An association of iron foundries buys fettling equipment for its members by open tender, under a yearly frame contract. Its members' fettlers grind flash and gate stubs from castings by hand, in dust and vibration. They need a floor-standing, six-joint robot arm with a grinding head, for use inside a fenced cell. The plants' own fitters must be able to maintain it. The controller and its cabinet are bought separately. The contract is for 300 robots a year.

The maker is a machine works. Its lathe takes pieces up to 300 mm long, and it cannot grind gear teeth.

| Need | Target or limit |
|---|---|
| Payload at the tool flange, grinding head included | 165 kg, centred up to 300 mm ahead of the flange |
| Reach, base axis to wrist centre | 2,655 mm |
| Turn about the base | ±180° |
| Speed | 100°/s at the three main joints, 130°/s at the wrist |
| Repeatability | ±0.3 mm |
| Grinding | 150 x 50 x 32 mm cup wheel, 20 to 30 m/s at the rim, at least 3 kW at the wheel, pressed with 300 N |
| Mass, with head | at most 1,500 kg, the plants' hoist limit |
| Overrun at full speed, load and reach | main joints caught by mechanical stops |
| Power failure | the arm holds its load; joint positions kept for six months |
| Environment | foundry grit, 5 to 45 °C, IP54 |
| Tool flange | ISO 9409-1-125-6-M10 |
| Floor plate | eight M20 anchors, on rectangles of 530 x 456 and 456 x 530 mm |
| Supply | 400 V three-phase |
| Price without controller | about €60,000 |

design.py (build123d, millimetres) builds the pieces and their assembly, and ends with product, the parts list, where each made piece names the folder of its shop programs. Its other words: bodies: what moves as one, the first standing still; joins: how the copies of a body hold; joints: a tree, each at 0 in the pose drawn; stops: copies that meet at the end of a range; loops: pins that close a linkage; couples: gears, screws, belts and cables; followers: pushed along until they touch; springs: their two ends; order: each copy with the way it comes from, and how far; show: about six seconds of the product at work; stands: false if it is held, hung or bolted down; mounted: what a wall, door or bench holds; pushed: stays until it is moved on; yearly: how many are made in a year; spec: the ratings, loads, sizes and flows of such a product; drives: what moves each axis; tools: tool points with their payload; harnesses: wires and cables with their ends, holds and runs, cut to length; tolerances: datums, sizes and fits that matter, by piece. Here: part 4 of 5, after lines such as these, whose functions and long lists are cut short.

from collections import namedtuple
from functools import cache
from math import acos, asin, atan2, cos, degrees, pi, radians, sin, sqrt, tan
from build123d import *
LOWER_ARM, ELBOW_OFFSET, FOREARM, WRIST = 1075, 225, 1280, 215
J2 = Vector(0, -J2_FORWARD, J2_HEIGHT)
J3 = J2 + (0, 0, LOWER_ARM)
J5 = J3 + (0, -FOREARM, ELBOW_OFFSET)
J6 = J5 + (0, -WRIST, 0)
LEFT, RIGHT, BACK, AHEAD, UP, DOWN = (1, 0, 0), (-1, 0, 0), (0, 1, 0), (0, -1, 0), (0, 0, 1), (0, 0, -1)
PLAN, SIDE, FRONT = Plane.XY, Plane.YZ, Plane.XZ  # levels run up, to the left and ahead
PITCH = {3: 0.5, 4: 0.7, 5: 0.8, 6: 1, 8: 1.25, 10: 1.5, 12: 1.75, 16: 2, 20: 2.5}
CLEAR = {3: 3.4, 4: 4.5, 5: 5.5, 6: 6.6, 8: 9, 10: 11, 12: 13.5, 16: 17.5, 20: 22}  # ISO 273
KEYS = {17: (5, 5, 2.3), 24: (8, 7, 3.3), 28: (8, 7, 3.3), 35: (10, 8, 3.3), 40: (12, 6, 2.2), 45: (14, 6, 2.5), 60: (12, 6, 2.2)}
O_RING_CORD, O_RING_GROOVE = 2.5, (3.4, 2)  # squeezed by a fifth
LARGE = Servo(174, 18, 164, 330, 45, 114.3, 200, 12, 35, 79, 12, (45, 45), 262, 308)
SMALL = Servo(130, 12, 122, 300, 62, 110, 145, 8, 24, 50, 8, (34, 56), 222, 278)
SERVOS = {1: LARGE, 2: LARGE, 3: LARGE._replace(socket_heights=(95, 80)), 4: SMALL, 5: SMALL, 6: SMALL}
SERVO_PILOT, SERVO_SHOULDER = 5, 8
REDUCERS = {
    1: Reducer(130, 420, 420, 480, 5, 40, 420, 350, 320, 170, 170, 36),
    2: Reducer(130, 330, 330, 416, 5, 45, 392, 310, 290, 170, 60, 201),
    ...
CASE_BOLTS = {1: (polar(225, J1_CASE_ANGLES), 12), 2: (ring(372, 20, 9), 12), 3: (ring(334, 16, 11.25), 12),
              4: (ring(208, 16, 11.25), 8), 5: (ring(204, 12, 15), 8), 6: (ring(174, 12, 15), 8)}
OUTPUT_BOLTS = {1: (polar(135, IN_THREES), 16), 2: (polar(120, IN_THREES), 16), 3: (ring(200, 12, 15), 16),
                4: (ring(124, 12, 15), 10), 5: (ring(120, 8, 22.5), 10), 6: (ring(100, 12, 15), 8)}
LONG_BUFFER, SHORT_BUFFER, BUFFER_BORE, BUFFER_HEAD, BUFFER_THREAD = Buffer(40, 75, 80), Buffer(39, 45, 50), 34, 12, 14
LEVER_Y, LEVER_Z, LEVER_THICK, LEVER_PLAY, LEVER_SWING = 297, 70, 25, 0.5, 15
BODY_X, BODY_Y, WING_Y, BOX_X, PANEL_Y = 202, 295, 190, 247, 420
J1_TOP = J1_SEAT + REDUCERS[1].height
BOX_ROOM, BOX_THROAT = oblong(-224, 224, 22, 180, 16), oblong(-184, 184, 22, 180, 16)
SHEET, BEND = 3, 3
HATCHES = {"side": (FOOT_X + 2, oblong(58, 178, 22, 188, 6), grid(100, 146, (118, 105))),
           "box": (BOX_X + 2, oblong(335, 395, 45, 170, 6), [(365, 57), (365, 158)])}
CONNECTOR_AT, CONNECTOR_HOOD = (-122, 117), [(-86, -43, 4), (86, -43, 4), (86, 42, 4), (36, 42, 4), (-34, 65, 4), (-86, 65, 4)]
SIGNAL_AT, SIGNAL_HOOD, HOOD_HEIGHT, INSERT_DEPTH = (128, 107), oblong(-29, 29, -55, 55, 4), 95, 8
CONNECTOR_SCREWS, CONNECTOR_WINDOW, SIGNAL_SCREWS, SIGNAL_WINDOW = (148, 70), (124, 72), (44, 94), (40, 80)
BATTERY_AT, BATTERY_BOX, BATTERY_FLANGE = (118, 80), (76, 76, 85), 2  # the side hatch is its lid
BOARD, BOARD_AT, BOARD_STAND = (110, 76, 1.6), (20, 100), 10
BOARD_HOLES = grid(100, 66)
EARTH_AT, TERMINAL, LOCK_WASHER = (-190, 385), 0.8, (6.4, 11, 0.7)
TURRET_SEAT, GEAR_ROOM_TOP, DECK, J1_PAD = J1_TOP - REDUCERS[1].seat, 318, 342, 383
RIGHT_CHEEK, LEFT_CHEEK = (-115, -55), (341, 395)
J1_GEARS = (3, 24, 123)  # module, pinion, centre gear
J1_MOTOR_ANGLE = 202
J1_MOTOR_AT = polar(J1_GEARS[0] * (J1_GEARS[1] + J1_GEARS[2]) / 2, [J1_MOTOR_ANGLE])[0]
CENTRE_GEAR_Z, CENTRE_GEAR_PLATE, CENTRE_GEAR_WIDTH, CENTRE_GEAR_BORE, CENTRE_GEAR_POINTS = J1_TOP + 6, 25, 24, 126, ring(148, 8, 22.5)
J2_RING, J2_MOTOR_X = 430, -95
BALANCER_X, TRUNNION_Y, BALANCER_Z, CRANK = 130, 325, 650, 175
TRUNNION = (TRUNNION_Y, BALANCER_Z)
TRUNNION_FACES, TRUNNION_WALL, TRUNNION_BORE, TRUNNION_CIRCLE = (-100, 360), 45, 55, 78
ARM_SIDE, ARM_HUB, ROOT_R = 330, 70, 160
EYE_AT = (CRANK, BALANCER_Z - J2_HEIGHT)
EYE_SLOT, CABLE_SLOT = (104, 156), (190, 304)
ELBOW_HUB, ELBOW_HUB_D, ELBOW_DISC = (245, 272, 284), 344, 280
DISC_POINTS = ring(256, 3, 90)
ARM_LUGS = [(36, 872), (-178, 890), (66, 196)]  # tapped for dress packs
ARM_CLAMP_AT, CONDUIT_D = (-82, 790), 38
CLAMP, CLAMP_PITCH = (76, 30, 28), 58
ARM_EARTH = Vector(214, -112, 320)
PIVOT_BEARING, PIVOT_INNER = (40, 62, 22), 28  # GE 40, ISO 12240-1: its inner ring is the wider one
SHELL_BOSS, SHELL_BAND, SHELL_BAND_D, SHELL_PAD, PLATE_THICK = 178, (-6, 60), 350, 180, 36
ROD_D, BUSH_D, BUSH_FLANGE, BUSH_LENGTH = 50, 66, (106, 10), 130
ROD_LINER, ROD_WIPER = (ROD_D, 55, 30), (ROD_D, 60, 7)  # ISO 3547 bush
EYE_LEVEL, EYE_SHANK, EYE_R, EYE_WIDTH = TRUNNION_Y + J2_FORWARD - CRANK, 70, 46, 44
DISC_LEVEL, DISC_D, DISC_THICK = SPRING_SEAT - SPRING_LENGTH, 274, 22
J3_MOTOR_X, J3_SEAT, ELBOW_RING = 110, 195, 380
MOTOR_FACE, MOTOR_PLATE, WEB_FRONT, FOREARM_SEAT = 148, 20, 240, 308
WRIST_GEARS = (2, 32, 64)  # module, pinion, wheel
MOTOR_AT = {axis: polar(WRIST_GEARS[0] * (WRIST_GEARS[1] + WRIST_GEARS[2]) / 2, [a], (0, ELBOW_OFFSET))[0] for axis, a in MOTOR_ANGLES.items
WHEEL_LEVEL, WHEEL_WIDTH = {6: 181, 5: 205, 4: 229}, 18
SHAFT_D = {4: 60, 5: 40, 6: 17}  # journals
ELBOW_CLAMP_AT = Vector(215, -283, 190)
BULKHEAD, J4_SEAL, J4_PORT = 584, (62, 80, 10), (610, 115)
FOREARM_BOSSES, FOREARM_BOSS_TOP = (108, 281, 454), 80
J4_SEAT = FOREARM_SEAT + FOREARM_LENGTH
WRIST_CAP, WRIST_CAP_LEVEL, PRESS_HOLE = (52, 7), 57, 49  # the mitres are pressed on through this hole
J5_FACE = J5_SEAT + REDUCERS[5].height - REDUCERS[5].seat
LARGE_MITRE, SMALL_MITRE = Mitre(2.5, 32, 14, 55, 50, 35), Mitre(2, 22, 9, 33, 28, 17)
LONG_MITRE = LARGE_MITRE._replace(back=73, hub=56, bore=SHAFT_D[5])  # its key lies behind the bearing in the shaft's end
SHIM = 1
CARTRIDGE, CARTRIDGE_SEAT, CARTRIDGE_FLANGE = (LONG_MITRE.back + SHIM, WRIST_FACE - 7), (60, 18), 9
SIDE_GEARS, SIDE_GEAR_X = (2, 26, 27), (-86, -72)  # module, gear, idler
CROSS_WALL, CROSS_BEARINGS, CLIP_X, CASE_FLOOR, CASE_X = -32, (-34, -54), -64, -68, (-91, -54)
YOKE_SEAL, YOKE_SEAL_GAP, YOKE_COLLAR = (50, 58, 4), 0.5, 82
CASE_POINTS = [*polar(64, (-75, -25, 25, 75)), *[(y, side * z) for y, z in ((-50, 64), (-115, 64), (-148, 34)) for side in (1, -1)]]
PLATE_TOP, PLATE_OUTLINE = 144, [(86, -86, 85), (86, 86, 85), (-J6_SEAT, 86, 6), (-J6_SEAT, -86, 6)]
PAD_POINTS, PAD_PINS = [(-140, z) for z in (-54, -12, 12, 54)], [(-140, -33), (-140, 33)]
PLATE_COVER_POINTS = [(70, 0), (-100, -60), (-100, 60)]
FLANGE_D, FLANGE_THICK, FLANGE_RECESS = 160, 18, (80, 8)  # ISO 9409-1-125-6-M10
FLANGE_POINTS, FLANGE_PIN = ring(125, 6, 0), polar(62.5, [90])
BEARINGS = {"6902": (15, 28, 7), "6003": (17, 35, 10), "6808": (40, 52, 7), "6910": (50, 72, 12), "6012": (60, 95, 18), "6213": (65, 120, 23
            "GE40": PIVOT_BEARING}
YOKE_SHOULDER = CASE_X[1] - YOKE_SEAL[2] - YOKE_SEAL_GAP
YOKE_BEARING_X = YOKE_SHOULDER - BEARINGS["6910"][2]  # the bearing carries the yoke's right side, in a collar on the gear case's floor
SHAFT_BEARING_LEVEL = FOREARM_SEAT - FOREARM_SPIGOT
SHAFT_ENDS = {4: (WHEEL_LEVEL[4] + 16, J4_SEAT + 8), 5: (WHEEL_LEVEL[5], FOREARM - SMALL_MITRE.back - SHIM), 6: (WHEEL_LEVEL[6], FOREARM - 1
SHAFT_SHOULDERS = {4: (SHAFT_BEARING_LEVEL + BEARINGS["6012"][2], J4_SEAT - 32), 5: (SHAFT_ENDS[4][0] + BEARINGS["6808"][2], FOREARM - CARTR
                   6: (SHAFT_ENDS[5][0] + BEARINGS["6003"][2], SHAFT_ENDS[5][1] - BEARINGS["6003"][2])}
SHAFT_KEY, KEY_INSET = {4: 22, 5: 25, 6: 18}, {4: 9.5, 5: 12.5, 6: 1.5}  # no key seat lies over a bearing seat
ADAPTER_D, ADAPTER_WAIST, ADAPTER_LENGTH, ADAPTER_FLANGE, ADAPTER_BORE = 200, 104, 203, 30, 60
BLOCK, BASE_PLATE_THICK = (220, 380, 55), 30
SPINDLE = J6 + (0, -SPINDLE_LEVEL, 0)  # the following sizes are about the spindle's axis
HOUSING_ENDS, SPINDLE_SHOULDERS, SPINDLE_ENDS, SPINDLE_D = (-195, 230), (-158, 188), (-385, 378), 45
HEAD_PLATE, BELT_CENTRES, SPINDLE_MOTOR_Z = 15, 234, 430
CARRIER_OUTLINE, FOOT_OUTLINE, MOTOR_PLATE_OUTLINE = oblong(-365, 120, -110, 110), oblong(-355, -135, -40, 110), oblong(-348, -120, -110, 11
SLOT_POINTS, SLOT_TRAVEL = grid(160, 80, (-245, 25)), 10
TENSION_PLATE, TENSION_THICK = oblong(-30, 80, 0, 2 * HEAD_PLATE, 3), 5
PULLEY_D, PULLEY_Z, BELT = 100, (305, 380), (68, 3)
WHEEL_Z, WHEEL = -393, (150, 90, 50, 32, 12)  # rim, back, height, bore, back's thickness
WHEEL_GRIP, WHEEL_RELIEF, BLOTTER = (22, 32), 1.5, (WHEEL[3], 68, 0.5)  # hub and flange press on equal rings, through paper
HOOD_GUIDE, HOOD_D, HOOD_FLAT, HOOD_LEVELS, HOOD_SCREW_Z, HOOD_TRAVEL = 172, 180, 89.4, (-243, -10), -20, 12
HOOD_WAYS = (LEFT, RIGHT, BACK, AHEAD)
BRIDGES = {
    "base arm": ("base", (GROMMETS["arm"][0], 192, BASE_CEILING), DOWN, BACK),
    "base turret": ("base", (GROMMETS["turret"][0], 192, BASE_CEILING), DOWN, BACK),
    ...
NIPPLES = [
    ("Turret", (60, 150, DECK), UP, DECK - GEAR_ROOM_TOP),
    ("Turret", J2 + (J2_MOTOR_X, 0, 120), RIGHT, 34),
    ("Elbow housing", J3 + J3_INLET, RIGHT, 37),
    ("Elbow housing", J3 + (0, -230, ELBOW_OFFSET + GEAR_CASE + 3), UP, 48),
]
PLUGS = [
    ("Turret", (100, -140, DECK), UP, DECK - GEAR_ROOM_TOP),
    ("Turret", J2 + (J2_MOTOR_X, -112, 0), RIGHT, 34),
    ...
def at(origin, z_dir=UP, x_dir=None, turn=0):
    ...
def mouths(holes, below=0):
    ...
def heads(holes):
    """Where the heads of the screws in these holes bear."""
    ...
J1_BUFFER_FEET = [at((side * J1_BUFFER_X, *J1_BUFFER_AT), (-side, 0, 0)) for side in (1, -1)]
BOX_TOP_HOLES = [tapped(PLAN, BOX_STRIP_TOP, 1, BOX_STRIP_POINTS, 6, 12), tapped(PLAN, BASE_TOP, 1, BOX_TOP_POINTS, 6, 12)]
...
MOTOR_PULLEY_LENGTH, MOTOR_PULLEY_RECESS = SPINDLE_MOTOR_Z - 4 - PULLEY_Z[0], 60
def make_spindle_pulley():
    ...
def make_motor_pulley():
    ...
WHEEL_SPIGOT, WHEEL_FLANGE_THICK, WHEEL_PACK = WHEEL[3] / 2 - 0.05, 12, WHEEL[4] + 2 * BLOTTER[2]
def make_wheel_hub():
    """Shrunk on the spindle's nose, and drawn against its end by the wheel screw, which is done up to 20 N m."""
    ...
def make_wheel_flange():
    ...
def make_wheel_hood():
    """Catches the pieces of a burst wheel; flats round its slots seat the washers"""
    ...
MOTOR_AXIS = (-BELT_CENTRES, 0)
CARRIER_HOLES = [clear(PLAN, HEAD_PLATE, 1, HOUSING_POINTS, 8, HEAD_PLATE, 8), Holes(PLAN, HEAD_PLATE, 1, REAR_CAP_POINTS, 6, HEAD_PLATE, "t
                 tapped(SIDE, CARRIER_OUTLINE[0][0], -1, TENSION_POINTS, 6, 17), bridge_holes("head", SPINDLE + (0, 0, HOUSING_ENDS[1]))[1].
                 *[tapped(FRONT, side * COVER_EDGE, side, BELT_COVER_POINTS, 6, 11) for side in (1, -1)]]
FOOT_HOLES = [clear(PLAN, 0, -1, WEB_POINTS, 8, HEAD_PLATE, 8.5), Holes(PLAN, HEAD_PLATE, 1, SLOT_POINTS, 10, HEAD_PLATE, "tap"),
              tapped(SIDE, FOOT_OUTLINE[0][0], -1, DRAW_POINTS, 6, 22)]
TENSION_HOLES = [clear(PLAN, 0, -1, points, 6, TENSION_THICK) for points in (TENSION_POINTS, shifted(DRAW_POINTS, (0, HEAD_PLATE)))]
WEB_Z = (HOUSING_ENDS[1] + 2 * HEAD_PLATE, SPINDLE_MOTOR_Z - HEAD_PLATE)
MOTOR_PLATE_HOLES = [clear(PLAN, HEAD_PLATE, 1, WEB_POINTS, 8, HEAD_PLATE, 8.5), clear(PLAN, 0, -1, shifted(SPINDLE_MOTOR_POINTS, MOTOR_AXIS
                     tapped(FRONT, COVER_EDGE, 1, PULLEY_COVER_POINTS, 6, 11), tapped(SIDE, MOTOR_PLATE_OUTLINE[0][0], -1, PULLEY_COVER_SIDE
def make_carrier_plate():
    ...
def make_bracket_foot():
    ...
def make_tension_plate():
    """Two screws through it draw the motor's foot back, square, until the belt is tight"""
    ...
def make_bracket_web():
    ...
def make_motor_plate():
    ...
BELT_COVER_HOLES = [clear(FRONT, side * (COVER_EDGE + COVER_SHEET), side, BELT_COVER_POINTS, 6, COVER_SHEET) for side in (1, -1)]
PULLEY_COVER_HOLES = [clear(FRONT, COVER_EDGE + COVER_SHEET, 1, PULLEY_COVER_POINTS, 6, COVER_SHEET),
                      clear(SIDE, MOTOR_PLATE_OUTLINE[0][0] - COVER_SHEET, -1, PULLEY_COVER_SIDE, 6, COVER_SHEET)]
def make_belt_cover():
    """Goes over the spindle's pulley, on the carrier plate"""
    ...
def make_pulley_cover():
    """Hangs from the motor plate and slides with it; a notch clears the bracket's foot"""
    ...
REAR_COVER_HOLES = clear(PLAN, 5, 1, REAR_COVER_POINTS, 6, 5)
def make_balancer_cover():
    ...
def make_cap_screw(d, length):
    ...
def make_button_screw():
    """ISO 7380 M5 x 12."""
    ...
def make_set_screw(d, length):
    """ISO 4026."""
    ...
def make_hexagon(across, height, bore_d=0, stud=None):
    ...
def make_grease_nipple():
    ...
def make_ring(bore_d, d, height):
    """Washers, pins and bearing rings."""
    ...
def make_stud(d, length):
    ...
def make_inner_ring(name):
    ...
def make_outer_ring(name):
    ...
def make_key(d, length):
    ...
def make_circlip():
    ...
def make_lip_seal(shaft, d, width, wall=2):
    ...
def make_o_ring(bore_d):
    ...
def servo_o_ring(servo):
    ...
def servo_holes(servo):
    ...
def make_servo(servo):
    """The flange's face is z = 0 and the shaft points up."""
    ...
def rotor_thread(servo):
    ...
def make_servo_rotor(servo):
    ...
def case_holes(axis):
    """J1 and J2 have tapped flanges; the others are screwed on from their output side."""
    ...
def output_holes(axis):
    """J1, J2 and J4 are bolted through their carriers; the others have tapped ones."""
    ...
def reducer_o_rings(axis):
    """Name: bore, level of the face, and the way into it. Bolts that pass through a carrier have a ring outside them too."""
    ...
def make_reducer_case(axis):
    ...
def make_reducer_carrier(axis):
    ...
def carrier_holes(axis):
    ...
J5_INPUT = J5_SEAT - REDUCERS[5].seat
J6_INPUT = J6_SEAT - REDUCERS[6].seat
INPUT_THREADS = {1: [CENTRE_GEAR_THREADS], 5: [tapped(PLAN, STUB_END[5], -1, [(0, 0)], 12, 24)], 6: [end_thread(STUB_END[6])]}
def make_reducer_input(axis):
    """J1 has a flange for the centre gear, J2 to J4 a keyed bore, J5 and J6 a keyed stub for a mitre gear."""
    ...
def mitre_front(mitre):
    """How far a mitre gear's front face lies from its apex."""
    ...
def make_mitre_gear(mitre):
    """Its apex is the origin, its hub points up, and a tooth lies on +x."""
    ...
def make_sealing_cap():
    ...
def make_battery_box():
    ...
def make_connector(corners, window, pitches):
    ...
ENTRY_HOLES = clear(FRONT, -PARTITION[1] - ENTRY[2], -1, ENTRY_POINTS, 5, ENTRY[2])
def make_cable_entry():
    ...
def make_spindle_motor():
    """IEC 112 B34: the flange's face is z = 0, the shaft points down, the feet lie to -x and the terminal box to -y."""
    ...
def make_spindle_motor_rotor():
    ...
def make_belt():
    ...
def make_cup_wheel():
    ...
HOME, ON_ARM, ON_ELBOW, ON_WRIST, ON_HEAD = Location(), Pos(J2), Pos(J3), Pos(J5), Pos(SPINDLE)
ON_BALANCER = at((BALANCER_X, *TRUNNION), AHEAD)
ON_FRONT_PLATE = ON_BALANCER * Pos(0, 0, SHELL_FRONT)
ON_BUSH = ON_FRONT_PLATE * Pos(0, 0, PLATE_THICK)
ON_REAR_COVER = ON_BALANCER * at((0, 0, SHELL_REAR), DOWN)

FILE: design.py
EYE = J2 + (BALANCER_X, *EYE_AT)
ON_EYE, ON_EYE_PIN = at(EYE, LEFT, UP), at(J2 + (CABLE_SLOT[0], *EYE_AT), RIGHT)
ON_TRUNNIONS = [at((x, *TRUNNION), way) for x, way in zip(TRUNNION_FACES, (LEFT, RIGHT))]
TRUNNION_BEARINGS = [at((BALANCER_X - way[0] * SHELL_BOSS, *TRUNNION), way) for way in (LEFT, RIGHT)]
ON_SUPPORT, SUPPORT_BEARING = at(J2 + (LEFT_CHEEK[1], 0, 0), RIGHT), at(J2 + (ARM_SIDE, 0, 0), RIGHT)
ON_PIPE, ON_CENTRE_GEAR = Pos(0, 0, PIPE_Z), at((0, 0, CENTRE_GEAR_Z), turn=J1_MOTOR_ANGLE)
ON_LEVER_PIVOT = at((0, -LEVER_Y, LEVER_Z), AHEAD)
ON_BUFFERS, ON_SHORT_BUFFERS = J1_BUFFER_FEET + J2_BUFFER_FEET, [ON_ARM * foot for foot in J3_BUFFER_FEET]
ON_COVER, ON_ELBOW_COVER = at(J2 + (ARM_SIDE, 0, 0), LEFT), at(J3 + (ELBOW_HUB[2], 0, 0), LEFT)
ARM_CLAMP, ELBOW_CLAMP = J2 + (ARM_SIDE + CLAMP[2], *ARM_CLAMP_AT), J3 + ELBOW_CLAMP_AT
ON_CLAMPS = [at(centre, way, across) * Pos(0, 0, -CLAMP[2])
             for centre, ways, across in ((ARM_CLAMP, (LEFT, RIGHT), BACK), (ELBOW_CLAMP, (BACK, AHEAD), UP)) for way in ways]
ON_SHAFTS = at(J3 + (0, 0, ELBOW_OFFSET), AHEAD)
ON_FOREARM = ON_SHAFTS * Pos(0, 0, FOREARM_SEAT)
ON_BRIDGES = [*[at(*bridge[1:]) for bridge in BRIDGES.values()], *[ON_FOREARM * at((0, FOREARM_BOSS_TOP, z), BACK) for z in FOREARM_BOSSES]]
ON_BATTERY = at((HATCHES["side"][0], 0, 0), LEFT)
ON_HATCHES = {"side": ON_BATTERY * Pos(0, 0, BATTERY_FLANGE), "box": at((HATCHES["box"][0], 0, 0), LEFT)}
ON_CONNECTOR, ON_SIGNAL = (at((x, PANEL_Y + SHEET, z), BACK) for x, z in (CONNECTOR_AT, SIGNAL_AT))
ON_BOARD = at((BOARD_AT[0], PANEL_Y - BOARD_STAND, BOARD_AT[1]), AHEAD)
ON_EARTHS = [Pos(*EARTH_AT, BOX_ROOM[0][1]), at(J2 + ARM_EARTH, LEFT)]
ON_REDUCER = {1: at((0, 0, J1_TOP), DOWN), 2: at(J2 + (RIGHT_CHEEK[1] - REDUCERS[2].seat, 0, 0), LEFT), 3: at(J3 + (J3_SEAT - REDUCERS[3].seat, 0, 0), LEFT),
              4: ON_SHAFTS * Pos(0, 0, J4_SEAT - REDUCERS[4].seat), 5: at(J5 + (J5_INPUT, 0, 0), LEFT), 6: at(J5 + (0, -J6_INPUT, 0), AHEAD)}
ON_SERVO = {1: at((*J1_MOTOR_AT, J1_PAD), DOWN, AHEAD), 2: at(J2 + (J2_MOTOR_X, 0, 0), LEFT, DOWN), 3: at(J3 + (J3_MOTOR_X, 0, 0), LEFT, BACK),
            **{axis: at(J3 + (x, -MOTOR_FACE, z), AHEAD, DOWN if axis == 6 else RIGHT) for axis, (x, z) in MOTOR_AT.items()}}
ON_ROTOR = {1: at((*J1_MOTOR_AT, J1_PAD), DOWN, turn=180 / J1_GEARS[1] - J1_MOTOR_ANGLE), 2: at(J2 + (J2_MOTOR_X, 0, 0), LEFT), 3: ON_SERVO[3],
            **{axis: ON_SERVO[axis] * Rot(0, 0, 180 / WRIST_GEARS[1]) for axis in MOTOR_AT}}
MAIN_AXES, WRIST_AXES = (1, 2, 3), (4, 5, 6)

# Each gear of the wrist is turned so that a tooth meets a gap.
J5_PHASE, CROSS_PHASE = 180 / LARGE_MITRE.teeth, -180 / SMALL_MITRE.teeth
FRONT_PHASE = CROSS_PHASE + 180 / SIDE_GEARS[1]
J6_PHASE = FRONT_PHASE - CROSS_PHASE
CROSS_CENTRE, IDLER = J5 + (0, *CROSS_AT), J5 + (0, *IDLER_AT)
ON_CROSS = [at(J5, LEFT, turn=CROSS_PHASE), at(CROSS_CENTRE, LEFT, turn=FRONT_PHASE)]
ON_IDLER = at(IDLER, LEFT, turn=180 - CROSS_PHASE * SIDE_GEARS[1] / SIDE_GEARS[2])
ON_GEAR_ENDS = [ON_SHAFTS * at((0, 0, SHAFT_ENDS[6][0]), DOWN), *[place * at((0, 0, CROSS_ENDS[0]), DOWN) for place in ON_CROSS],
                at(CROSS_CENTRE - (0, mitre_front(SMALL_MITRE), 0), BACK)]
ON_IDLER_END = ON_IDLER * at((0, 0, SIDE_GEAR_X[0]), DOWN)
ON_NECK, ON_MITRE_END = at(J5, BACK), at(J5 + (mitre_front(LARGE_MITRE), 0, 0), RIGHT)
ON_YOKE_PLATE = at(J5 + (J5_FACE, 0, 0), LEFT)
ON_YOKE_COVER, ON_CASE_COVER = at(J5 + (PLATE_TOP, 0, 0), LEFT), at(J5 + (CASE_X[0] - GASKET_FITTED - SHEET, 0, 0), LEFT)
ON_ADAPTER = at(J6, AHEAD)
ON_FLANGE, ON_BLOCK = ON_ADAPTER * Pos(0, 0, -FLANGE_THICK), ON_ADAPTER * Pos(0, 0, ADAPTER_LENGTH)
ON_BASE_PLATE = ON_BLOCK * Pos(0, 0, BLOCK[2])
ON_NOSE, ON_CARRIER, ON_FOOT, ON_WEB, ON_MOTOR_PLATE = (ON_HEAD * Pos(0, 0, z) for z in (*HOUSING_ENDS, HOUSING_ENDS[1] + HEAD_PLATE, *WEB_Z))
SPINDLE_MOTOR = SPINDLE + (*MOTOR_AXIS, SPINDLE_MOTOR_Z)
ON_SLIDES = [ON_CARRIER * at((u, v, 0), DOWN) for u, v in SLOT_POINTS]
ON_TENSION_PLATE = ON_CARRIER * at((CARRIER_OUTLINE[0][0] - TENSION_THICK, 0, 0), LEFT)
ON_MOTOR_PULLEY = ON_HEAD * Pos(*MOTOR_AXIS, PULLEY_Z[0])
ON_HOOD_FLATS = [ON_NOSE * at(Vector(way) * HOOD_FLAT + (0, 0, HOOD_SCREW_Z), way) for way in HOOD_WAYS]
ON_WHEEL = ON_HEAD * at((0, 0, WHEEL_Z), DOWN)
BEARING_PLACES = {
    "6213": [SUPPORT_BEARING],
    "6012": [ON_SHAFTS * Pos(0, 0, SHAFT_BEARING_LEVEL)],
    "GE40": [*TRUNNION_BEARINGS, ON_EYE * Pos(0, 0, -PIVOT_BEARING[2] / 2)],
    "6808": [ON_SHAFTS * Pos(0, 0, SHAFT_ENDS[4][0]), *[ON_NECK * Pos(0, 0, z) for z in (CARTRIDGE[1] - 7, CARTRIDGE[0] + 7, CARTRIDGE[0])]],
    "6003": [*[place * Pos(0, 0, x - 10) for place in ON_CROSS for x in CROSS_BEARINGS], *[ON_SHAFTS * Pos(0, 0, z) for z in (SHAFT_ENDS[5][0], SHAFT_SHOULDERS[6][1])]],
    "6902": [ON_IDLER * Pos(0, 0, SIDE_GEAR_X[0] + x) for x in (0, BEARINGS["6902"][2])],
    "6910": [at(J5 + (YOKE_BEARING_X, 0, 0), LEFT)],
    "7009": [ON_HEAD * Pos(0, 0, z) for z in (SPINDLE_SHOULDERS[0] - 32, SPINDLE_SHOULDERS[0] - 16, SPINDLE_SHOULDERS[1], SPINDLE_SHOULDERS[1] + 16)],
}
WASHERS = {8: (8.4, 34, 3), 10: (10.5, 40, 3), 12: (13.5, 44, 4), "spindle": (13, 60, 5), "gear": (5.3, 25, 1.5), "idler": (5.5, 18, 2), "slide": (10.5, 25, 4), "hood": (6.4, 18, 1.6)}


def up(z):
    return Pos(0, 0, z)


def screws(place, holes, length):
    size = max(d for d in CLEAR if CLEAR[d] <= holes.d)
    return [place * head * make_cap_screw(size, length) for head in heads(holes)]


def reducer_o_ring(axis, name):
    bore_d, level, inward = reducer_o_rings(axis)[name]
    return ON_REDUCER[axis] * up(level + inward * O_RING_GROOVE[1] / 2) * make_o_ring(bore_d)


def on_points(place, points, level, piece):
    return [place * Pos(u, v, level) * piece for u, v in points]


if __name__ == "__main__":
    assembly = Compound(children=[
        HOME * make_base(),  # Base-1
        HOME * make_connector_panel(),  # Connector panel-1
        *screws(HOME, PANEL_HOLES[0], 12),  # Panel screw
        ON_HATCHES["side"] * make_side_hatch(),  # Side hatch-1
        ON_HATCHES["box"] * make_box_hatch(),  # Box hatch-1
        *[screw for name, place in ON_HATCHES.items() for screw in on_points(place, HATCHES[name][2], SHEET, make_cap_screw(6, 12))],  # Hatch screw
        ON_BATTERY * make_battery_box(),  # Battery box-1
        ON_CONNECTOR * make_connector(CONNECTOR_HOOD, CONNECTOR_WINDOW, CONNECTOR_SCREWS),  # Main connector-1
        ON_SIGNAL * make_connector(SIGNAL_HOOD, SIGNAL_WINDOW, SIGNAL_SCREWS),  # Signal connector-1
        *screws(HOME, PANEL_HOLES[1], 10),  # Connector screw
        *on_points(ON_BOARD, BOARD_HOLES, -BOARD_STAND, make_hexagon(5.5, BOARD_STAND, 3, (3, 5))),  # Board spacer
        ON_BOARD * make_backup_board(),  # Backup board-1
        *on_points(ON_BOARD, BOARD_HOLES, BOARD[2], make_cap_screw(3, 6)),  # Board screw
        *[place * up(TERMINAL) * make_ring(*LOCK_WASHER) for place in ON_EARTHS],  # Earth lock washer
        *[place * up(TERMINAL + LOCK_WASHER[2]) * make_cap_screw(6, 12) for place in ON_EARTHS],  # Earth screw
        HOME * make_cable_entry(),  # Cable entry-1
        *screws(HOME, ENTRY_HOLES, 25),  # Cable entry screw
        *[mouth * make_cap_screw(6, 10) for holes in BOX_TOP_HOLES for mouth in mouths(holes)],  # Box top screw
        mouths(DRAIN)[0] * make_set_screw(16, 16),  # Drain plug, thread lock-1
        ON_LEVER_PIVOT * make_lever_pivot(),  # Lever pivot-1
        ON_LEVER_PIVOT * up(LEVER_PLAY) * Rot(0, 0, LEVER_SWING) * make_stop_lever(),  # Stop lever-1
        ON_LEVER_PIVOT * up(LEVER_PIVOT_LENGTH) * make_cap_screw(16, 60),  # Lever screw, thread lock-1
        *[place * make_buffer() for place in ON_BUFFERS],  # Buffer
        *[screw for place in ON_BUFFERS for screw in screws(place, buffer_hole(LONG_BUFFER), LONG_BUFFER.screw)],  # Buffer screw, thread lock
        *[place * make_short_buffer() for place in ON_SHORT_BUFFERS],  # Short buffer
        *[screw for place in ON_SHORT_BUFFERS for screw in screws(place, buffer_hole(SHORT_BUFFER), SHORT_BUFFER.screw)],  # Short buffer screw, thread lock
        ON_PIPE * make_cable_pipe(),  # Cable pipe-1
        *screws(ON_PIPE, PIPE_HOLES, 20),  # Pipe screw
        ON_PIPE * make_pipe_liner(),  # Pipe liner-1
        *[place * make_tie_bridge() for place in ON_BRIDGES],  # Tie bridge
        *[screw for place in ON_BRIDGES for screw in screws(place, BRIDGE_HOLES, 10)],  # Bridge screw

        ON_REDUCER[1] * make_reducer_case(1),  # J1 reducer case-1
        ON_REDUCER[1] * make_reducer_carrier(1),  # J1 reducer carrier-1
        ON_REDUCER[1] * Rot(0, 0, -J1_MOTOR_ANGLE) * make_reducer_input(1),  # J1 reducer input-1
        reducer_o_ring(1, "case"),  # J1 case O-ring-1
        reducer_o_ring(1, "pilot"),  # J1 pilot O-ring-1
        reducer_o_ring(1, "carrier"),  # J1 carrier O-ring-1
        reducer_o_ring(1, "pipe"),  # J1 pipe O-ring-1
        *screws(ON_REDUCER[1], output_holes(1), 120),  # J1 output screw, thread lock
        ON_CENTRE_GEAR * make_centre_gear(),  # Centre gear-1
        *screws(ON_CENTRE_GEAR, CENTRE_GEAR_HOLES, 30),  # Centre gear screw, thread lock
        HOME * make_turret(),  # Turret-1
        *screws(HOME, TURRET_BOLTS, 70),  # J1 case screw
        up(GEAR_ROOM_TOP) * make_lip_seal(*PIPE_SEAL),  # Pipe seal-1
        *[ON_SERVO[axis] * make_servo(LARGE) for axis in (1, 2)],  # Large servo motor
        ON_SERVO[3] * make_servo(SERVOS[3]),  # Elbow servo motor-1
        *[ON_ROTOR[axis] * make_servo_rotor(LARGE) for axis in MAIN_AXES],  # Large servo rotor
        *[ON_SERVO[axis] * up(-1) * make_o_ring(servo_o_ring(LARGE)) for axis in MAIN_AXES],  # Large flange O-ring
        *[screw for axis in MAIN_AXES for screw in screws(ON_SERVO[axis], servo_holes(LARGE), 35)],  # Large flange screw, thread lock
        ON_ROTOR[1] * up(SERVO_SHOULDER) * make_j1_pinion(),  # J1 pinion-1
        ON_ROTOR[1] * up(LARGE.reach + 1) * make_ring(*WASHERS[12]),  # J1 pinion washer-1
        ON_ROTOR[1] * up(LARGE.reach + 5) * make_cap_screw(12, 25),  # J1 pinion screw, thread lock-1
        *[at(foot, way) * make_grease_nipple() for _, foot, way, _ in NIPPLES],  # Grease nipple
        *[at(mouth, way) * make_set_screw(10, 8) for _, mouth, way, _ in PLUGS],  # Grease plug, thread lock
        Pos(CABLE_BRACKET_AT) * make_cable_bracket(),  # Cable bracket-1
        *screws(Pos(CABLE_BRACKET_AT), CABLE_BRACKET_HOLES, 12),  # Cable bracket screw

        ON_REDUCER[2] * make_reducer_case(2),  # J2 reducer case-1
        ON_REDUCER[2] * make_reducer_carrier(2),  # J2 reducer carrier-1
        ON_REDUCER[2] * make_reducer_input(2),  # J2 reducer input-1
        reducer_o_ring(2, "case"),  # J2 case O-ring-1
        reducer_o_ring(2, "pilot"),  # J2 pilot O-ring-1
        reducer_o_ring(2, "carrier"),  # J2 carrier O-ring-1
        *screws(ON_REDUCER[2], output_holes(2), 120),  # J2 output screw
        *screws(HOME, J2_CASE_HOLES, 60),  # J2 case screw
        ON_ARM * make_lower_arm(),  # Lower arm-1
        HOME * make_left_cheek(),  # Left cheek-1
        *screws(HOME, CHEEK_BOLTS, 50),  # Cheek screw
        *on_points(SIDE.location, CHEEK_PINS, LEFT_CHEEK[0] - CHEEK_FOOT, make_ring(0, 12, 50)),  # Cheek dowel
        ON_SUPPORT * make_support_pin(),  # Support pin-1
        *screws(ON_SUPPORT, SUPPORT_HOLES, 30),  # Support pin screw
        BEARING_PLACES["6213"][0] * make_inner_ring("6213"),  # Bearing 6213 inner-1
        BEARING_PLACES["6213"][0] * make_outer_ring("6213"),  # Bearing 6213 outer-1
        ON_COVER * make_arm_cover(),  # Arm cover-1
        *screws(ON_COVER, COVER_HOLES, 12) + on_points(ON_COVER, ARM_LUGS, 0, make_cap_screw(8, 12)),  # Arm cover screw
        *[place * make_clamp_half() for place in ON_CLAMPS[:2]],  # Clamp half
        *[place * make_clamp_half() for place in ON_CLAMPS[2:]],  # Elbow clamp half
        *[screw for place in ON_CLAMPS[1::2] for screw in screws(place, CLAMP_HOLES, 70)],  # Clamp screw
        *[ON_ELBOW * mouth * make_hexagon(10, 5.2, 6) for mouth in mouths(BRACKET_HOLES[1])],  # Clamp nut

        ON_BALANCER * make_balancer_shell(),  # Balancer shell-1
        ON_FRONT_PLATE * make_balancer_front_plate(),  # Balancer front plate-1
        *screws(ON_FRONT_PLATE, FRONT_PLATE_HOLES[0], 45),  # Front plate screw
        ON_REAR_COVER * make_balancer_cover(),  # Balancer cover-1
        *screws(ON_REAR_COVER, REAR_COVER_HOLES, 16),  # Balancer cover screw
        ON_BUSH * make_rod_bush(),  # Rod bush-1
        *screws(ON_BUSH, BUSH_HOLES, 16),  # Bush screw
        *[ON_BUSH * up(level) * make_ring(*ROD_LINER) for level in LINER_LEVELS],  # Rod liner
        ON_BUSH * at((0, 0, BUSH_FLANGE[1]), DOWN) * make_lip_seal(*ROD_WIPER),  # Rod wiper-1
        *[ON_FRONT_PLATE * mouth * make_hexagon(13, 5, stud=(10, 7)) for mouth in mouths(VENT_THREADS)],  # Breather
        ON_BALANCER * up(DISC_LEVEL) * make_balancer_rod(),  # Balancer rod-1
        ON_BALANCER * up(DISC_LEVEL) * make_spring_disc(),  # Spring disc-1
        ON_BALANCER * up(DISC_LEVEL) * make_outer_spring(),  # Outer spring-1
        ON_BALANCER * up(DISC_LEVEL) * make_inner_spring(),  # Inner spring-1
        ON_BALANCER * up(DISC_LEVEL + 30) * make_stud(20, 75),  # Disc stud, thread lock-1
        ON_BALANCER * up(DISC_LEVEL - DISC_THICK - 18) * make_hexagon(30, 18, 20),  # Disc nut, thread lock-1
        ON_BALANCER * up(EYE_LEVEL - EYE_SHANK + 21) * make_stud(20, 50),  # Eye stud, thread lock-1
        ON_EYE * make_rod_eye(),  # Rod eye-1
        *[place * make_inner_ring("GE40") for place in BEARING_PLACES["GE40"]],  # Bearing GE40 inner
        *[place * make_outer_ring("GE40") for place in BEARING_PLACES["GE40"]],  # Bearing GE40 outer
        *[at(EYE, way) * up(PIVOT_INNER / 2) * make_eye_spacer() for way in (LEFT, RIGHT)],  # Eye spacer
        ON_EYE_PIN * make_eye_pin(),  # Eye pin-1
        *screws(ON_EYE_PIN, EYE_PIN_HOLES, 16),  # Eye pin screw
        *[place * make_trunnion_pin() for place in ON_TRUNNIONS],  # Trunnion pin
        *[screw for place in ON_TRUNNIONS for screw in screws(place, TRUNNION_HOLES, 20)],  # Trunnion screw

        ON_REDUCER[3] * make_reducer_case(3),  # J3 reducer case-1
        ON_REDUCER[3] * make_reducer_carrier(3),  # J3 reducer carrier-1
        ON_REDUCER[3] * make_reducer_input(3),  # J3 reducer input-1
        reducer_o_ring(3, "case"),  # J3 case O-ring-1
        reducer_o_ring(3, "pilot"),  # J3 pilot O-ring-1
        *screws(ON_ARM, J3_OUTPUT_HOLES, 45),  # J3 output screw
        *screws(ON_REDUCER[3], case_holes(3), 45),  # J3 case screw
        ON_ELBOW_COVER * make_elbow_cover(),  # Elbow cover-1
        *on_points(ON_ELBOW_COVER, DISC_POINTS, SHEET, make_button_screw()),  # Elbow cover screw
        ON_ELBOW * make_elbow_housing(),  # Elbow housing-1
        ON_ELBOW * make_conduit_bracket(),  # Conduit bracket-1
        *screws(ON_ELBOW, BRACKET_HOLES[0], 12),  # Conduit bracket screw
        *[ON_SERVO[axis] * make_servo(SMALL) for axis in WRIST_AXES],  # Small servo motor
        *[ON_ROTOR[axis] * make_servo_rotor(SMALL) for axis in WRIST_AXES],  # Small servo rotor
        *[ON_SERVO[axis] * up(-1) * make_o_ring(servo_o_ring(SMALL)) for axis in WRIST_AXES],  # Small flange O-ring
        *[screw for axis in WRIST_AXES for screw in screws(ON_SERVO[axis], servo_holes(SMALL), 25)],  # Small flange screw

        ON_ROTOR[4] * up(SERVO_SHOULDER) * make_j4_pinion(),  # J4 pinion-1
        ON_ROTOR[5] * up(SERVO_SHOULDER) * make_j5_pinion(),  # J5 pinion-1
        ON_ROTOR[6] * up(SERVO_SHOULDER) * make_j6_pinion(),  # J6 pinion-1
        *[ON_ROTOR[axis] * up(SERVO_SHOULDER + PINION_LENGTH[axis]) * make_ring(*WASHERS[8]) for axis in WRIST_AXES],  # Pinion washer
        ON_ROTOR[4] * up(SERVO_SHOULDER + PINION_LENGTH[4] + 3) * make_cap_screw(8, 70),  # J4 pinion screw, thread lock-1
        ON_ROTOR[5] * up(SERVO_SHOULDER + PINION_LENGTH[5] + 3) * make_cap_screw(8, 45),  # J5 pinion screw, thread lock-1
        ON_ROTOR[6] * up(SERVO_SHOULDER + PINION_LENGTH[6] + 3) * make_cap_screw(8, 25),  # J6 pinion screw, thread lock-1

        ON_FOREARM * make_forearm(),  # Forearm-1
        ON_FOREARM * up(-1) * make_o_ring(FOREARM_O_RING),  # Forearm O-ring-1
        ON_FOREARM * at((0, 0, BULKHEAD), DOWN) * make_lip_seal(*J4_SEAL),  # J4 seal-1
        *screws(ON_FOREARM, FOREARM_BOLTS, 45),  # Forearm screw
        ON_SHAFTS * make_j4_shaft(),  # J4 shaft-1
        ON_SHAFTS * make_j5_shaft(),  # J5 shaft-1
        ON_SHAFTS * make_j6_shaft(),  # J6 shaft-1
        ON_SHAFTS * up(WHEEL_LEVEL[4]) * make_j4_gear(),  # J4 gear-1
        ON_SHAFTS * up(WHEEL_LEVEL[5]) * make_j5_gear(),  # J5 gear-1
        ON_SHAFTS * up(WHEEL_LEVEL[6]) * make_j6_gear(),  # J6 gear-1
        *[ON_SHAFTS * up(middle) * make_key(SHAFT_D[4], SHAFT_KEY[4]) for middle in shaft_keys(4)],  # J4 key
        *[ON_SHAFTS * up(middle) * make_key(SHAFT_D[5], SHAFT_KEY[5]) for middle in shaft_keys(5)],  # J5 key
        *[ON_SHAFTS * up(middle) * make_key(SHAFT_D[6], SHAFT_KEY[6]) for middle in shaft_keys(6)],  # J6 key
        ON_SHAFTS * up(SHAFT_BEARING_LEVEL - SHIM) * make_large_shim(),  # Large shim-1
        BEARING_PLACES["6012"][0] * make_inner_ring("6012"),  # Bearing 6012 inner-1
        BEARING_PLACES["6012"][0] * make_outer_ring("6012"),  # Bearing 6012 outer-1
        *[place * make_middle_shim() for place in (ON_SHAFTS * up(SHAFT_ENDS[4][0] - SHIM), ON_NECK * up(LONG_MITRE.back))],  # Middle shim
        *[place * make_small_shim() for place in (ON_SHAFTS * up(WHEEL_LEVEL[5] - SHIM), ON_NECK * up(SMALL_MITRE.back))],  # Small shim
        *[place * make_inner_ring("6808") for place in BEARING_PLACES["6808"]],  # Bearing 6808 inner
        *[place * make_outer_ring("6808") for place in BEARING_PLACES["6808"]],  # Bearing 6808 outer
        ON_REDUCER[4] * make_reducer_case(4),  # J4 reducer case-1
        ON_REDUCER[4] * make_reducer_carrier(4),  # J4 reducer carrier-1
        ON_REDUCER[4] * make_reducer_input(4),  # J4 reducer input-1
        reducer_o_ring(4, "case"),  # J4 case O-ring-1
        reducer_o_ring(4, "pilot"),  # J4 pilot O-ring-1
        reducer_o_ring(4, "carrier"),  # J4 carrier O-ring-1
        *screws(ON_REDUCER[4], output_holes(4), 80),  # J4 output screw
        *screws(ON_REDUCER[4], case_holes(4), 40),  # J4 case screw

        ON_WRIST * make_wrist_body(),  # Wrist body-1
        ON_NECK * make_bearing_cartridge(),  # Bearing cartridge-1
        *screws(ON_NECK, CARTRIDGE_HOLES, 12),  # Cartridge screw, thread lock
        ON_NECK * make_mitre_gear(LONG_MITRE),  # Long mitre gear-1
        at(J5, LEFT, turn=J5_PHASE) * make_mitre_gear(LARGE_MITRE),  # Large mitre gear-1
        ON_MITRE_END * make_ring(*WASHERS[12]),  # Mitre washer-1
        ON_MITRE_END * up(WASHERS[12][2]) * make_cap_screw(12, 25),  # Mitre screw, thread lock-1
        at(J5, AHEAD) * up(WRIST_CAP_LEVEL) * make_sealing_cap(),  # Sealing cap-1
        ON_REDUCER[5] * make_reducer_case(5),  # J5 reducer case-1
        ON_REDUCER[5] * make_reducer_carrier(5),  # J5 reducer carrier-1
        ON_REDUCER[5] * Rot(0, 0, J5_PHASE) * make_reducer_input(5),  # J5 reducer input-1
        reducer_o_ring(5, "case"),  # J5 case O-ring-1
        reducer_o_ring(5, "pilot"),  # J5 pilot O-ring-1
        *screws(ON_YOKE_PLATE, YOKE_PLATE_HOLES[0], 25),  # J5 output screw
        *screws(ON_REDUCER[5], case_holes(5), 30),  # J5 case screw
        ON_NECK * make_mitre_gear(SMALL_MITRE),  # Small mitre gear-1
        *[place * Rot(180, 0, 0) * make_mitre_gear(SMALL_MITRE) for place in ON_CROSS],  # Small mitre gear
        at(CROSS_CENTRE, AHEAD, turn=J6_PHASE) * make_mitre_gear(SMALL_MITRE),  # Small mitre gear-4
        *[place * make_cross_shaft() for place in ON_CROSS],  # Cross shaft
        *[place * up(middle) * make_key(SHAFT_D[6], SHAFT_KEY[6]) for place in ON_CROSS for middle in CROSS_KEYS],  # J6 key
        *[place * up(x) * make_small_shim() for place in ON_CROSS for x in (CLIP_X - 2 * SHIM, CLIP_X - SHIM, CROSS_BEARINGS[0])],  # Small shim
        *[place * make_inner_ring("6003") for place in BEARING_PLACES["6003"]],  # Bearing 6003 inner
        *[place * make_outer_ring("6003") for place in BEARING_PLACES["6003"]],  # Bearing 6003 outer
        *[place * up(CLIP_X - 1.5) * make_circlip() for place in ON_CROSS],  # Circlip
        *[place * up(SIDE_GEAR_X[0]) * make_side_gear() for place in ON_CROSS],  # Side gear
        ON_IDLER * at((0, 0, SIDE_GEAR_X[1]), DOWN) * make_idler_gear(),  # Idler gear-1
        ON_IDLER * make_idler_pin(),  # Idler pin-1
        *[place * make_ring(*WASHERS["gear"]) for place in ON_GEAR_ENDS],  # Gear washer
        *[place * up(WASHERS["gear"][2]) * make_button_screw() for place in ON_GEAR_ENDS],  # Gear screw, thread lock
        ON_IDLER_END * make_ring(*WASHERS["idler"]),  # Idler washer-1
        ON_IDLER_END * up(WASHERS["idler"][2]) * make_button_screw(),  # Idler screw, thread lock-1
        *[place * make_inner_ring("6902") for place in BEARING_PLACES["6902"]],  # Bearing 6902 inner
        *[place * make_outer_ring("6902") for place in BEARING_PLACES["6902"]],  # Bearing 6902 outer
        ON_WRIST * make_wrist_yoke(),  # Wrist yoke-1
        BEARING_PLACES["6910"][0] * make_inner_ring("6910"),  # Bearing 6910 inner-1
        BEARING_PLACES["6910"][0] * make_outer_ring("6910"),  # Bearing 6910 outer-1
        at(J5 + (YOKE_SHOULDER + YOKE_SEAL_GAP, 0, 0), LEFT) * make_lip_seal(*YOKE_SEAL, wall=1),  # Yoke seal-1
        ON_CASE_COVER * up(SHEET - (GASKET - GASKET_FITTED) / 2) * make_gear_case_gasket(),  # Gear case gasket-1
        ON_CASE_COVER * make_gear_case_cover(),  # Gear case cover-1
        *[ON_CASE_COVER * at((u, v, 0), DOWN) * make_button_screw() for u, v in CASE_POINTS],  # Gear case screw
        ON_YOKE_PLATE * make_yoke_plate(),  # Yoke plate-1
        *screws(ON_YOKE_PLATE, YOKE_PLATE_HOLES[1], 25),  # Yoke plate screw
        *on_points(ON_YOKE_PLATE, PAD_PINS, -12, make_ring(0, 10, 30)),  # Yoke dowel
        ON_YOKE_COVER * make_yoke_cover(),  # Yoke cover-1
        *on_points(ON_YOKE_COVER, PLATE_COVER_POINTS, SHEET, make_button_screw()),  # Yoke cover screw
        ON_REDUCER[6] * make_reducer_case(6),  # J6 reducer case-1
        ON_REDUCER[6] * make_reducer_carrier(6),  # J6 reducer carrier-1
        ON_REDUCER[6] * Rot(0, 0, J6_PHASE) * make_reducer_input(6),  # J6 reducer input-1
        reducer_o_ring(6, "case"),  # J6 case O-ring-1
        reducer_o_ring(6, "pilot"),  # J6 pilot O-ring-1
        *screws(ON_FLANGE, FLANGE_HOLES[0], 20),  # J6 output screw
        *screws(ON_REDUCER[6], case_holes(6), 30),  # J6 case screw
        ON_FLANGE * make_tool_flange(),  # Tool flange-1

        ON_ADAPTER * make_spool_adapter(),  # Spool adapter-1
        *on_points(ON_ADAPTER, FLANGE_PIN, -12, make_ring(0, 10, 24)),  # Flange dowel
        *screws(ON_ADAPTER, ADAPTER_BOLTS, 45),  # Adapter screw
        ON_BLOCK * make_tool_block(),  # Tool block-1
        *screws(ON_BLOCK, BLOCK_HOLES[0], 45),  # Block screw
        ON_BASE_PLATE * make_spindle_base_plate(),  # Spindle base plate-1
        *screws(ON_BASE_PLATE, BASE_PLATE_HOLES[0], 45),  # Base plate screw
        *screws(ON_BASE_PLATE, BASE_PLATE_HOLES[1], 35),  # Saddle screw
        ON_HEAD * make_spindle_housing(),  # Spindle housing-1
        ON_HEAD * make_spindle_shaft(),  # Spindle shaft-1
        *[place * make_inner_ring("7009") for place in BEARING_PLACES["7009"]],  # Bearing 7009 inner
        *[place * make_outer_ring("7009") for place in BEARING_PLACES["7009"]],  # Bearing 7009 outer
        ON_NOSE * make_nose_cap(),  # Nose cap-1
        ON_NOSE * up(-17) * make_nose_collar(),  # Nose collar-1
        ON_FOOT * make_rear_cap(),  # Rear cap-1
        *screws(ON_NOSE, NOSE_CAP_HOLES, 20),  # Nose cap screw
        *screws(ON_FOOT, REAR_CAP_HOLES, 20),  # Rear cap screw
        ON_CARRIER * make_carrier_plate(),  # Carrier plate-1
        *screws(ON_CARRIER, CARRIER_HOLES[0], 20),  # Carrier screw
        ON_FOOT * make_bracket_foot(),  # Bracket foot-1
        *[place * make_ring(*WASHERS["slide"]) for place in ON_SLIDES],  # Slide washer
        *[place * up(WASHERS["slide"][2]) * make_cap_screw(10, 35) for place in ON_SLIDES],  # Slide screw, thread lock
        ON_TENSION_PLATE * make_tension_plate(),  # Tension plate-1
        *screws(ON_TENSION_PLATE, TENSION_HOLES[0], 20),  # Tension plate screw, thread lock
        *screws(ON_TENSION_PLATE, TENSION_HOLES[1], 30),  # Draw screw, thread lock
        ON_WEB * make_bracket_web(),  # Bracket web-1
        ON_MOTOR_PLATE * make_motor_plate(),  # Motor plate-1
        *screws(ON_FOOT, FOOT_HOLES[0], 25),  # Lower web screw
        *screws(ON_MOTOR_PLATE, MOTOR_PLATE_HOLES[0], 25),  # Upper web screw
        Pos(SPINDLE_MOTOR) * make_spindle_motor(),  # Spindle motor-1
        Pos(SPINDLE_MOTOR) * make_spindle_motor_rotor(),  # Spindle motor rotor-1
        *screws(ON_MOTOR_PLATE, MOTOR_PLATE_HOLES[1], 30),  # Motor plate screw
        ON_MOTOR_PULLEY * make_motor_pulley(),  # Motor pulley-1
        ON_MOTOR_PULLEY * up(MOTOR_PULLEY_RECESS - 3) * make_ring(*WASHERS[10]),  # Motor pulley washer-1
        ON_MOTOR_PULLEY * at((0, 0, MOTOR_PULLEY_RECESS - 3), DOWN) * make_cap_screw(10, 25),  # Motor pulley screw, thread lock-1
        ON_HEAD * up(SPINDLE_SHOULDERS[1] + 32) * make_pulley_spacer(),  # Pulley spacer-1
        ON_HEAD * up(SPINDLE_KEY[0]) * make_key(SPINDLE_D, SPINDLE_KEY[1]),  # Spindle key-1
        ON_HEAD * up(PULLEY_Z[0]) * make_spindle_pulley(),  # Spindle pulley-1
        ON_HEAD * up(PULLEY_Z[1]) * make_ring(*WASHERS["spindle"]),  # Spindle pulley washer-1
        ON_HEAD * up(PULLEY_Z[1] + 5) * make_cap_screw(12, 25),  # Spindle pulley screw, thread lock-1
        ON_HEAD * Pos(-BELT_CENTRES / 2, 0, sum(PULLEY_Z) / 2) * make_belt(),  # Belt-1
        ON_CARRIER * make_belt_cover(),  # Belt cover-1
        *[screw for holes in BELT_COVER_HOLES for screw in screws(ON_CARRIER, holes, 12)],  # Belt cover screw, thread lock
        ON_MOTOR_PLATE * make_pulley_cover(),  # Pulley cover-1
        *[screw for holes in PULLEY_COVER_HOLES for screw in screws(ON_MOTOR_PLATE, holes, 12)],  # Pulley cover screw, thread lock
        ON_NOSE * make_wheel_hood(),  # Wheel hood-1
        *[place * make_ring(*WASHERS["hood"]) for place in ON_HOOD_FLATS],  # Hood washer
        *[place * up(WASHERS["hood"][2]) * make_cap_screw(6, 16) for place in ON_HOOD_FLATS],  # Hood screw, thread lock
        ON_HEAD * up(WHEEL_Z) * make_wheel_hub(),  # Wheel hub-1
        *[ON_WHEEL * up(z) * make_ring(*BLOTTER) for z in (0, WHEEL_PACK - BLOTTER[2])],  # Blotter
        ON_WHEEL * up(BLOTTER[2]) * make_cup_wheel(),  # Cup wheel-1
        ON_WHEEL * up(WHEEL_PACK) * make_wheel_flange(),  # Wheel flange-1
        ON_WHEEL * up(WHEEL_PACK + WHEEL_FLANGE_THICK) * make_cap_screw(12, 55),  # Wheel screw, thread lock-1
    ])


# ================================================================ Pieces
BROWN, PALE, GREY, PURPLE, BLUE, PINK, WHITE = (f"#{c} paint" for c in ("96602c", "86aab6", "9eaaa6", "5a00b4", "0a8cf0", "f59b96", "f2f2e8"))
IRON, CAST_ALU, ALU = "ductile iron", "aluminium A356", "aluminium 6061-T6"
MILD, TOUGH, C45, ALLOY, GEAR_STEEL = "mild steel S235", "structural steel S355", "steel C45", "alloy steel 42CrMo4", "case-hardening steel 16MnCr5"
MADE = {
    (IRON, BROWN): ["Base"], (MILD, BROWN): ["Connector panel", "Side hatch", "Box hatch"], ("FR4", "green"): ["Backup board"],
    (IRON, PALE): ["Turret", "Left cheek"], (ALLOY, PALE): ["Support pin", "Trunnion pin"],
    (IRON, GREY): ["Lower arm", "Balancer shell", "Balancer front plate", "Wrist body", "Wrist yoke"], ("steel DC01", GREY): ["Arm cover"],
    (MILD, GREY): ["Elbow cover", "Gear case cover", "Yoke cover"], (C45, GREY): ["Yoke plate", "Rod eye", "Rod bush"],
    (TOUGH, "zinc steel"): ["Buffer", "Short buffer", "Wheel hood"], (TOUGH, BROWN): ["Stop lever"], (ALLOY, "zinc steel"): ["Lever pivot"], (MILD, WHITE): ["Tension plate", "Belt cover", "Pulley cover"],
    (CAST_ALU, PURPLE): ["Elbow housing", "Forearm"], (MILD, PURPLE): ["Conduit bracket", "Tie bridge"], (MILD, "zinc steel"): ["Cable bracket"],
    # No machine here grinds teeth, so the gears that run at motor speed are hobbed last, from steel that is bought hardened and tempered
    (ALLOY, "bright steel"): ["Centre gear", "J1 pinion", "J4 pinion", "J5 pinion", "J6 pinion", "J4 gear", "J5 gear", "J6 gear"], (GEAR_STEEL, "steel"): ["Side gear", "Idler gear"],
    (ALLOY, "steel"): ["Eye pin", "J4 shaft", "J5 shaft", "J6 shaft", "Cross shaft", "Idler pin", "Tool flange", "Spring disc"],
    (ALLOY, "chrome"): ["Balancer rod"], (ALLOY, WHITE): ["Spindle shaft", "Nose collar", "Pulley spacer", "Wheel hub", "Wheel flange"],
    (C45, "steel"): ["Cable pipe", "Eye spacer", "Bearing cartridge", "Small shim", "Middle shim", "Large shim"],
    ("acetal (POM)", "black plastic"): ["Pipe liner"], ("spring steel", "blackened steel"): ["Outer spring", "Inner spring"], ("rubber NBR", "black rubber"): ["Gear case gasket"],
    (ALU, GREY): ["Clamp half", "Balancer cover"], (ALU, "aluminium"): ["Motor pulley"], (ALU, BLUE): ["Spool adapter"], (ALU, PINK): ["Tool block"], (CAST_ALU, WHITE): ["Spindle housing"],
    (ALU, WHITE): ["Spindle base plate", "Nose cap", "Rear cap", "Carrier plate", "Bracket foot", "Bracket web", "Motor plate", "Spindle pulley"],
}
STANDARD = {  # name: size and number; cap screws are of class 12.9
    "Panel screw": ("ISO4762 M6x12", 8), "Hatch screw": ("ISO4762 M6x12", 6), "Connector screw": ("ISO4762 M4x10", 8), "Board screw": ("ISO4762 M3x6", 4),
    "Cable entry screw": ("ISO4762 M5x25", 4), "Box top screw": ("ISO4762 M6x10", 10), "Drain plug": ("ISO4026 M16x16", 1), "Lever screw": ("ISO4762 M16x60", 1),
    "Buffer screw": ("ISO4762 M6x80", 4), "Short buffer screw": ("ISO4762 M6x50", 2), "Tension plate screw": ("ISO4762 M6x20", 2), "Draw screw": ("ISO4762 M6x30", 2),
    "Earth screw": ("ISO4762 M6x12", 2), "Pipe screw": ("ISO4762 M6x20", 4), "Bridge screw": ("ISO4762 M6x10", 2 * len(ON_BRIDGES)),
    "Centre gear screw": ("ISO4762 M8x30", 8), "Large flange screw": ("ISO4762 M12x35", 12), "J1 pinion screw": ("ISO4762 M12x25", 1),
    "Cable bracket screw": ("ISO4762 M6x12", 2), "Cheek screw": ("ISO4762 M16x50", 8), "Cheek dowel": ("ISO2338 12x50", 2),
    "Support pin screw": ("ISO4762 M10x30", 8), "Arm cover screw": ("ISO4762 M8x12", 8), "Clamp screw": ("ISO4762 M6x70", 4), "Clamp nut": ("ISO4032 M6", 2),
    "Front plate screw": ("ISO4762 M16x45", 4), "Balancer cover screw": ("ISO4762 M6x16", 8), "Bush screw": ("ISO4762 M6x16", 4), "Disc stud": ("ROD M20x75", 1),
    "Disc nut": ("ISO4032 M20", 1), "Eye stud": ("ROD M20x50", 1), "Eye pin screw": ("ISO4762 M6x16", 2), "Trunnion screw": ("ISO4762 M8x20", 8),
    "Elbow cover screw": ("ISO7380 M5x12", 3), "Conduit bracket screw": ("ISO4762 M6x12", 4), "Small flange screw": ("ISO4762 M8x25", 12),
    "J4 pinion screw": ("ISO4762 M8x70", 1), "J5 pinion screw": ("ISO4762 M8x45", 1), "J6 pinion screw": ("ISO4762 M8x25", 1), "Forearm screw": ("ISO4762 M10x45", 12),
    "Gear case screw": ("ISO7380 M5x12", len(CASE_POINTS)), "Yoke plate screw": ("ISO4762 M12x25", 4), "Yoke dowel": ("ISO2338 10x30", 2), "Yoke cover screw": ("ISO7380 M5x12", 3),
    "Flange dowel": ("ISO2338 10x24", 1), "Adapter screw": ("ISO4762 M10x45", 6), "Block screw": ("ISO4762 M10x45", 6), "Base plate screw": ("ISO4762 M10x45", 6),
    "Saddle screw": ("ISO4762 M12x35", 4), "Nose cap screw": ("ISO4762 M6x20", 6), "Rear cap screw": ("ISO4762 M6x20", 6), "Carrier screw": ("ISO4762 M8x20", 12),
    "Slide screw": ("ISO4762 M10x35", 4), "Lower web screw": ("ISO4762 M8x25", 4), "Upper web screw": ("ISO4762 M8x25", 4), "Motor plate screw": ("ISO4762 M8x30", 4),
    "Motor pulley screw": ("ISO4762 M10x25", 1), "Spindle pulley screw": ("ISO4762 M12x25", 1), "Wheel screw": ("ISO4762 M12x55", 1),
    "Hood screw": ("ISO4762 M6x16", 4), "Belt cover screw": ("ISO4762 M6x12", 4), "Pulley cover screw": ("ISO4762 M6x12", 3),
    "Cartridge screw": ("ISO4762 M4x12", 6), "Gear screw": ("ISO7380 M5x12", len(ON_GEAR_ENDS)), "Idler screw": ("ISO7380 M5x12", 1), "Grease plug": ("ISO4026 M10x8", len(PLUGS)),
    "Mitre screw": ("ISO4762 M12x25", 1),
    **{f"J{axis} case screw": (f"ISO4762 M{CASE_BOLTS[axis][1]}x{length}", len(CASE_BOLTS[axis][0])) for axis, length in zip(REDUCERS, (70, 60, 45, 40, 30, 30))},
    **{f"J{axis} output screw": (f"ISO4762 M{OUTPUT_BOLTS[axis][1]}x{length}", len(OUTPUT_BOLTS[axis][0])) for axis, length in zip(REDUCERS, (120, 120, 45, 80, 25, 20))},
}
LOCKED = ["J1 pinion screw", "J4 pinion screw", "J5 pinion screw", "J6 pinion screw", "Centre gear screw", "Gear screw", "Idler screw", "Cartridge screw", "Mitre screw",
          "Motor pulley screw", "Spindle pulley screw", "Wheel screw", "Hood screw", "Belt cover screw", "Pulley cover screw", "Slide screw", "Tension plate screw", "Draw screw",
          "Disc stud", "Disc nut", "Eye stud", "Lever screw", "Buffer screw", "Short buffer screw",  # these turn or shake
          "J1 output screw", "Large flange screw", "Grease plug", "Drain plug"]  # these threads open into grease
PAINTED = {  # screws that are painted over with their link
    BROWN: ["Panel screw", "Hatch screw", "Box top screw"], PALE: ["J1 case screw", "J2 case screw", "Cheek screw", "Support pin screw", "Trunnion screw"],
    GREY: ["Arm cover screw", "Balancer cover screw", "Front plate screw", "Elbow cover screw", "Yoke cover screw", "Gear case screw", "J5 case screw", "J6 case screw"],
    PURPLE: ["J3 case screw", "J4 case screw", "Small flange screw", "Forearm screw", "Conduit bracket screw"],
    WHITE: ["Carrier screw", "Nose cap screw", "Rear cap screw", "Upper web screw", "Spindle pulley screw"],
}
RATINGS = {1: (4000, 110, 120), 2: (4900, 110, 70), 3: (4400, 110, 55), 4: (980, 150, 15), 5: (1000, 150, 13), 6: (600, 220, 8.5)}  # N m, degrees a second, kg
LARGE_SERVO = "AC servo motor 5.5 kW 30 N m 4000 rpm 400 V 18 A with absolute encoder and 24 V brake 70 N m"
SMALL_SERVO = "AC servo motor 2.5 kW 10 N m 4000 rpm 400 V 6.5 A with absolute encoder and 24 V brake 12 N m"
INDUCTION_MOTOR = "three-phase induction motor IEC 112 B34, 4 kW 400 V 2900 rpm"


def threads(*patterns):
    return [{"male": False, "d": holes.d, "pitch": PITCH[holes.d], "from": mouth.position, "to": end.position}
            for holes in patterns if "tap" in holes.kind for mouth, end in zip(mouths(holes), mouths(holes, holes.depth))]


def stud_thread(d, length):
    return [{"male": True, "d": d, "pitch": PITCH[d], "from": (0, 0, 0), "to": (0, 0, -length)}]


def bought(name, finish="steel", material="steel", **more):
    return {"bought": name, "finish": finish, "material": material, **more}


def rubber(name, **more):
    return bought(name, "black rubber", "rubber NBR", **more)


def reducer_pieces(axis):
    torque, _, kg = RATINGS[axis]
    name = f"{'hollow ' * (axis in (1, 4))}two-stage cycloidal reducer {torque} N m, ratio {REDUCERS[axis].ratio}, with main bearings and lip seal"
    paint = {1: "blackened steel", 2: PALE, 3: PURPLE, 4: PURPLE}.get(axis, GREY)
    return {f"J{axis} reducer case": bought(name, paint, grams=400 * kg, threads=threads(case_holes(axis))),
            f"J{axis} reducer carrier": bought(name, PALE if axis == 2 else "steel", grams=560 * kg, threads=threads(*carrier_holes(axis))),
            f"J{axis} reducer input": bought(name, threads=threads(*INPUT_THREADS.get(axis, []))),
            **{f"J{axis} {name} O-ring": rubber(f"ORING {d}x{O_RING_CORD}") for name, (d, _, _) in reducer_o_rings(axis).items()}}


# Bearings that have both rings pressed are of clearance group C4, ISO 5753.
BEARING_NAMES = {"6902": "ball bearing 6902 C4, 15 x 28 x 7", "6910": "ball bearing 6910 C4, 50 x 72 x 12",
                 "6003": "sealed ball bearing 6003-2RS C4, 17 x 35 x 10", "6808": "sealed ball bearing 6808-2RS C4, 40 x 52 x 7",  # their seals part the grease rooms
                 "6012": "sealed ball bearing 6012, 60 x 95 x 18", "6213": "sealed ball bearing 6213-2RS, 65 x 120 x 23",
                 "7009": "sealed angular contact ball bearing 7009, 45 x 75 x 16",
                 "GE40": "maintenance-free sealed spherical plain bearing GE 40 UK-2RS with PTFE lining, 40 x 62 x 28"}
PIECES = {
    **{name: {"folder": name.lower().replace(" ", "_"), "material": material, "finish": finish} for (material, finish), names in MADE.items() for name in names},
    "Elbow clamp half": {"folder": "clamp_half", "material": ALU, "finish": PURPLE},
    **{name: {"bought": size, "finish": next((paint for paint in PAINTED if name in PAINTED[paint]), "blackened steel")} for name, (size, _) in STANDARD.items()},
    **{name: piece for axis in REDUCERS for name, piece in reducer_pieces(axis).items()},
    **{f"Bearing {size} {part}": bought(name) for size, name in BEARING_NAMES.items() for part in ("inner", "outer")},
    **{f"J{axis} key": bought(f"parallel key DIN 6885 {KEYS[d][0]} x {KEYS[d][1]} x {SHAFT_KEY[axis]}") for axis, d in SHAFT_D.items()},
    "Spindle key": bought("parallel key DIN 6885 14 x 6 x 50"),
    "Large servo motor": bought(LARGE_SERVO, PALE, grams=21000), "Large servo rotor": bought(LARGE_SERVO, grams=8000, threads=threads(rotor_thread(LARGE))),
    "Elbow servo motor": bought(LARGE_SERVO, PURPLE, grams=21000),
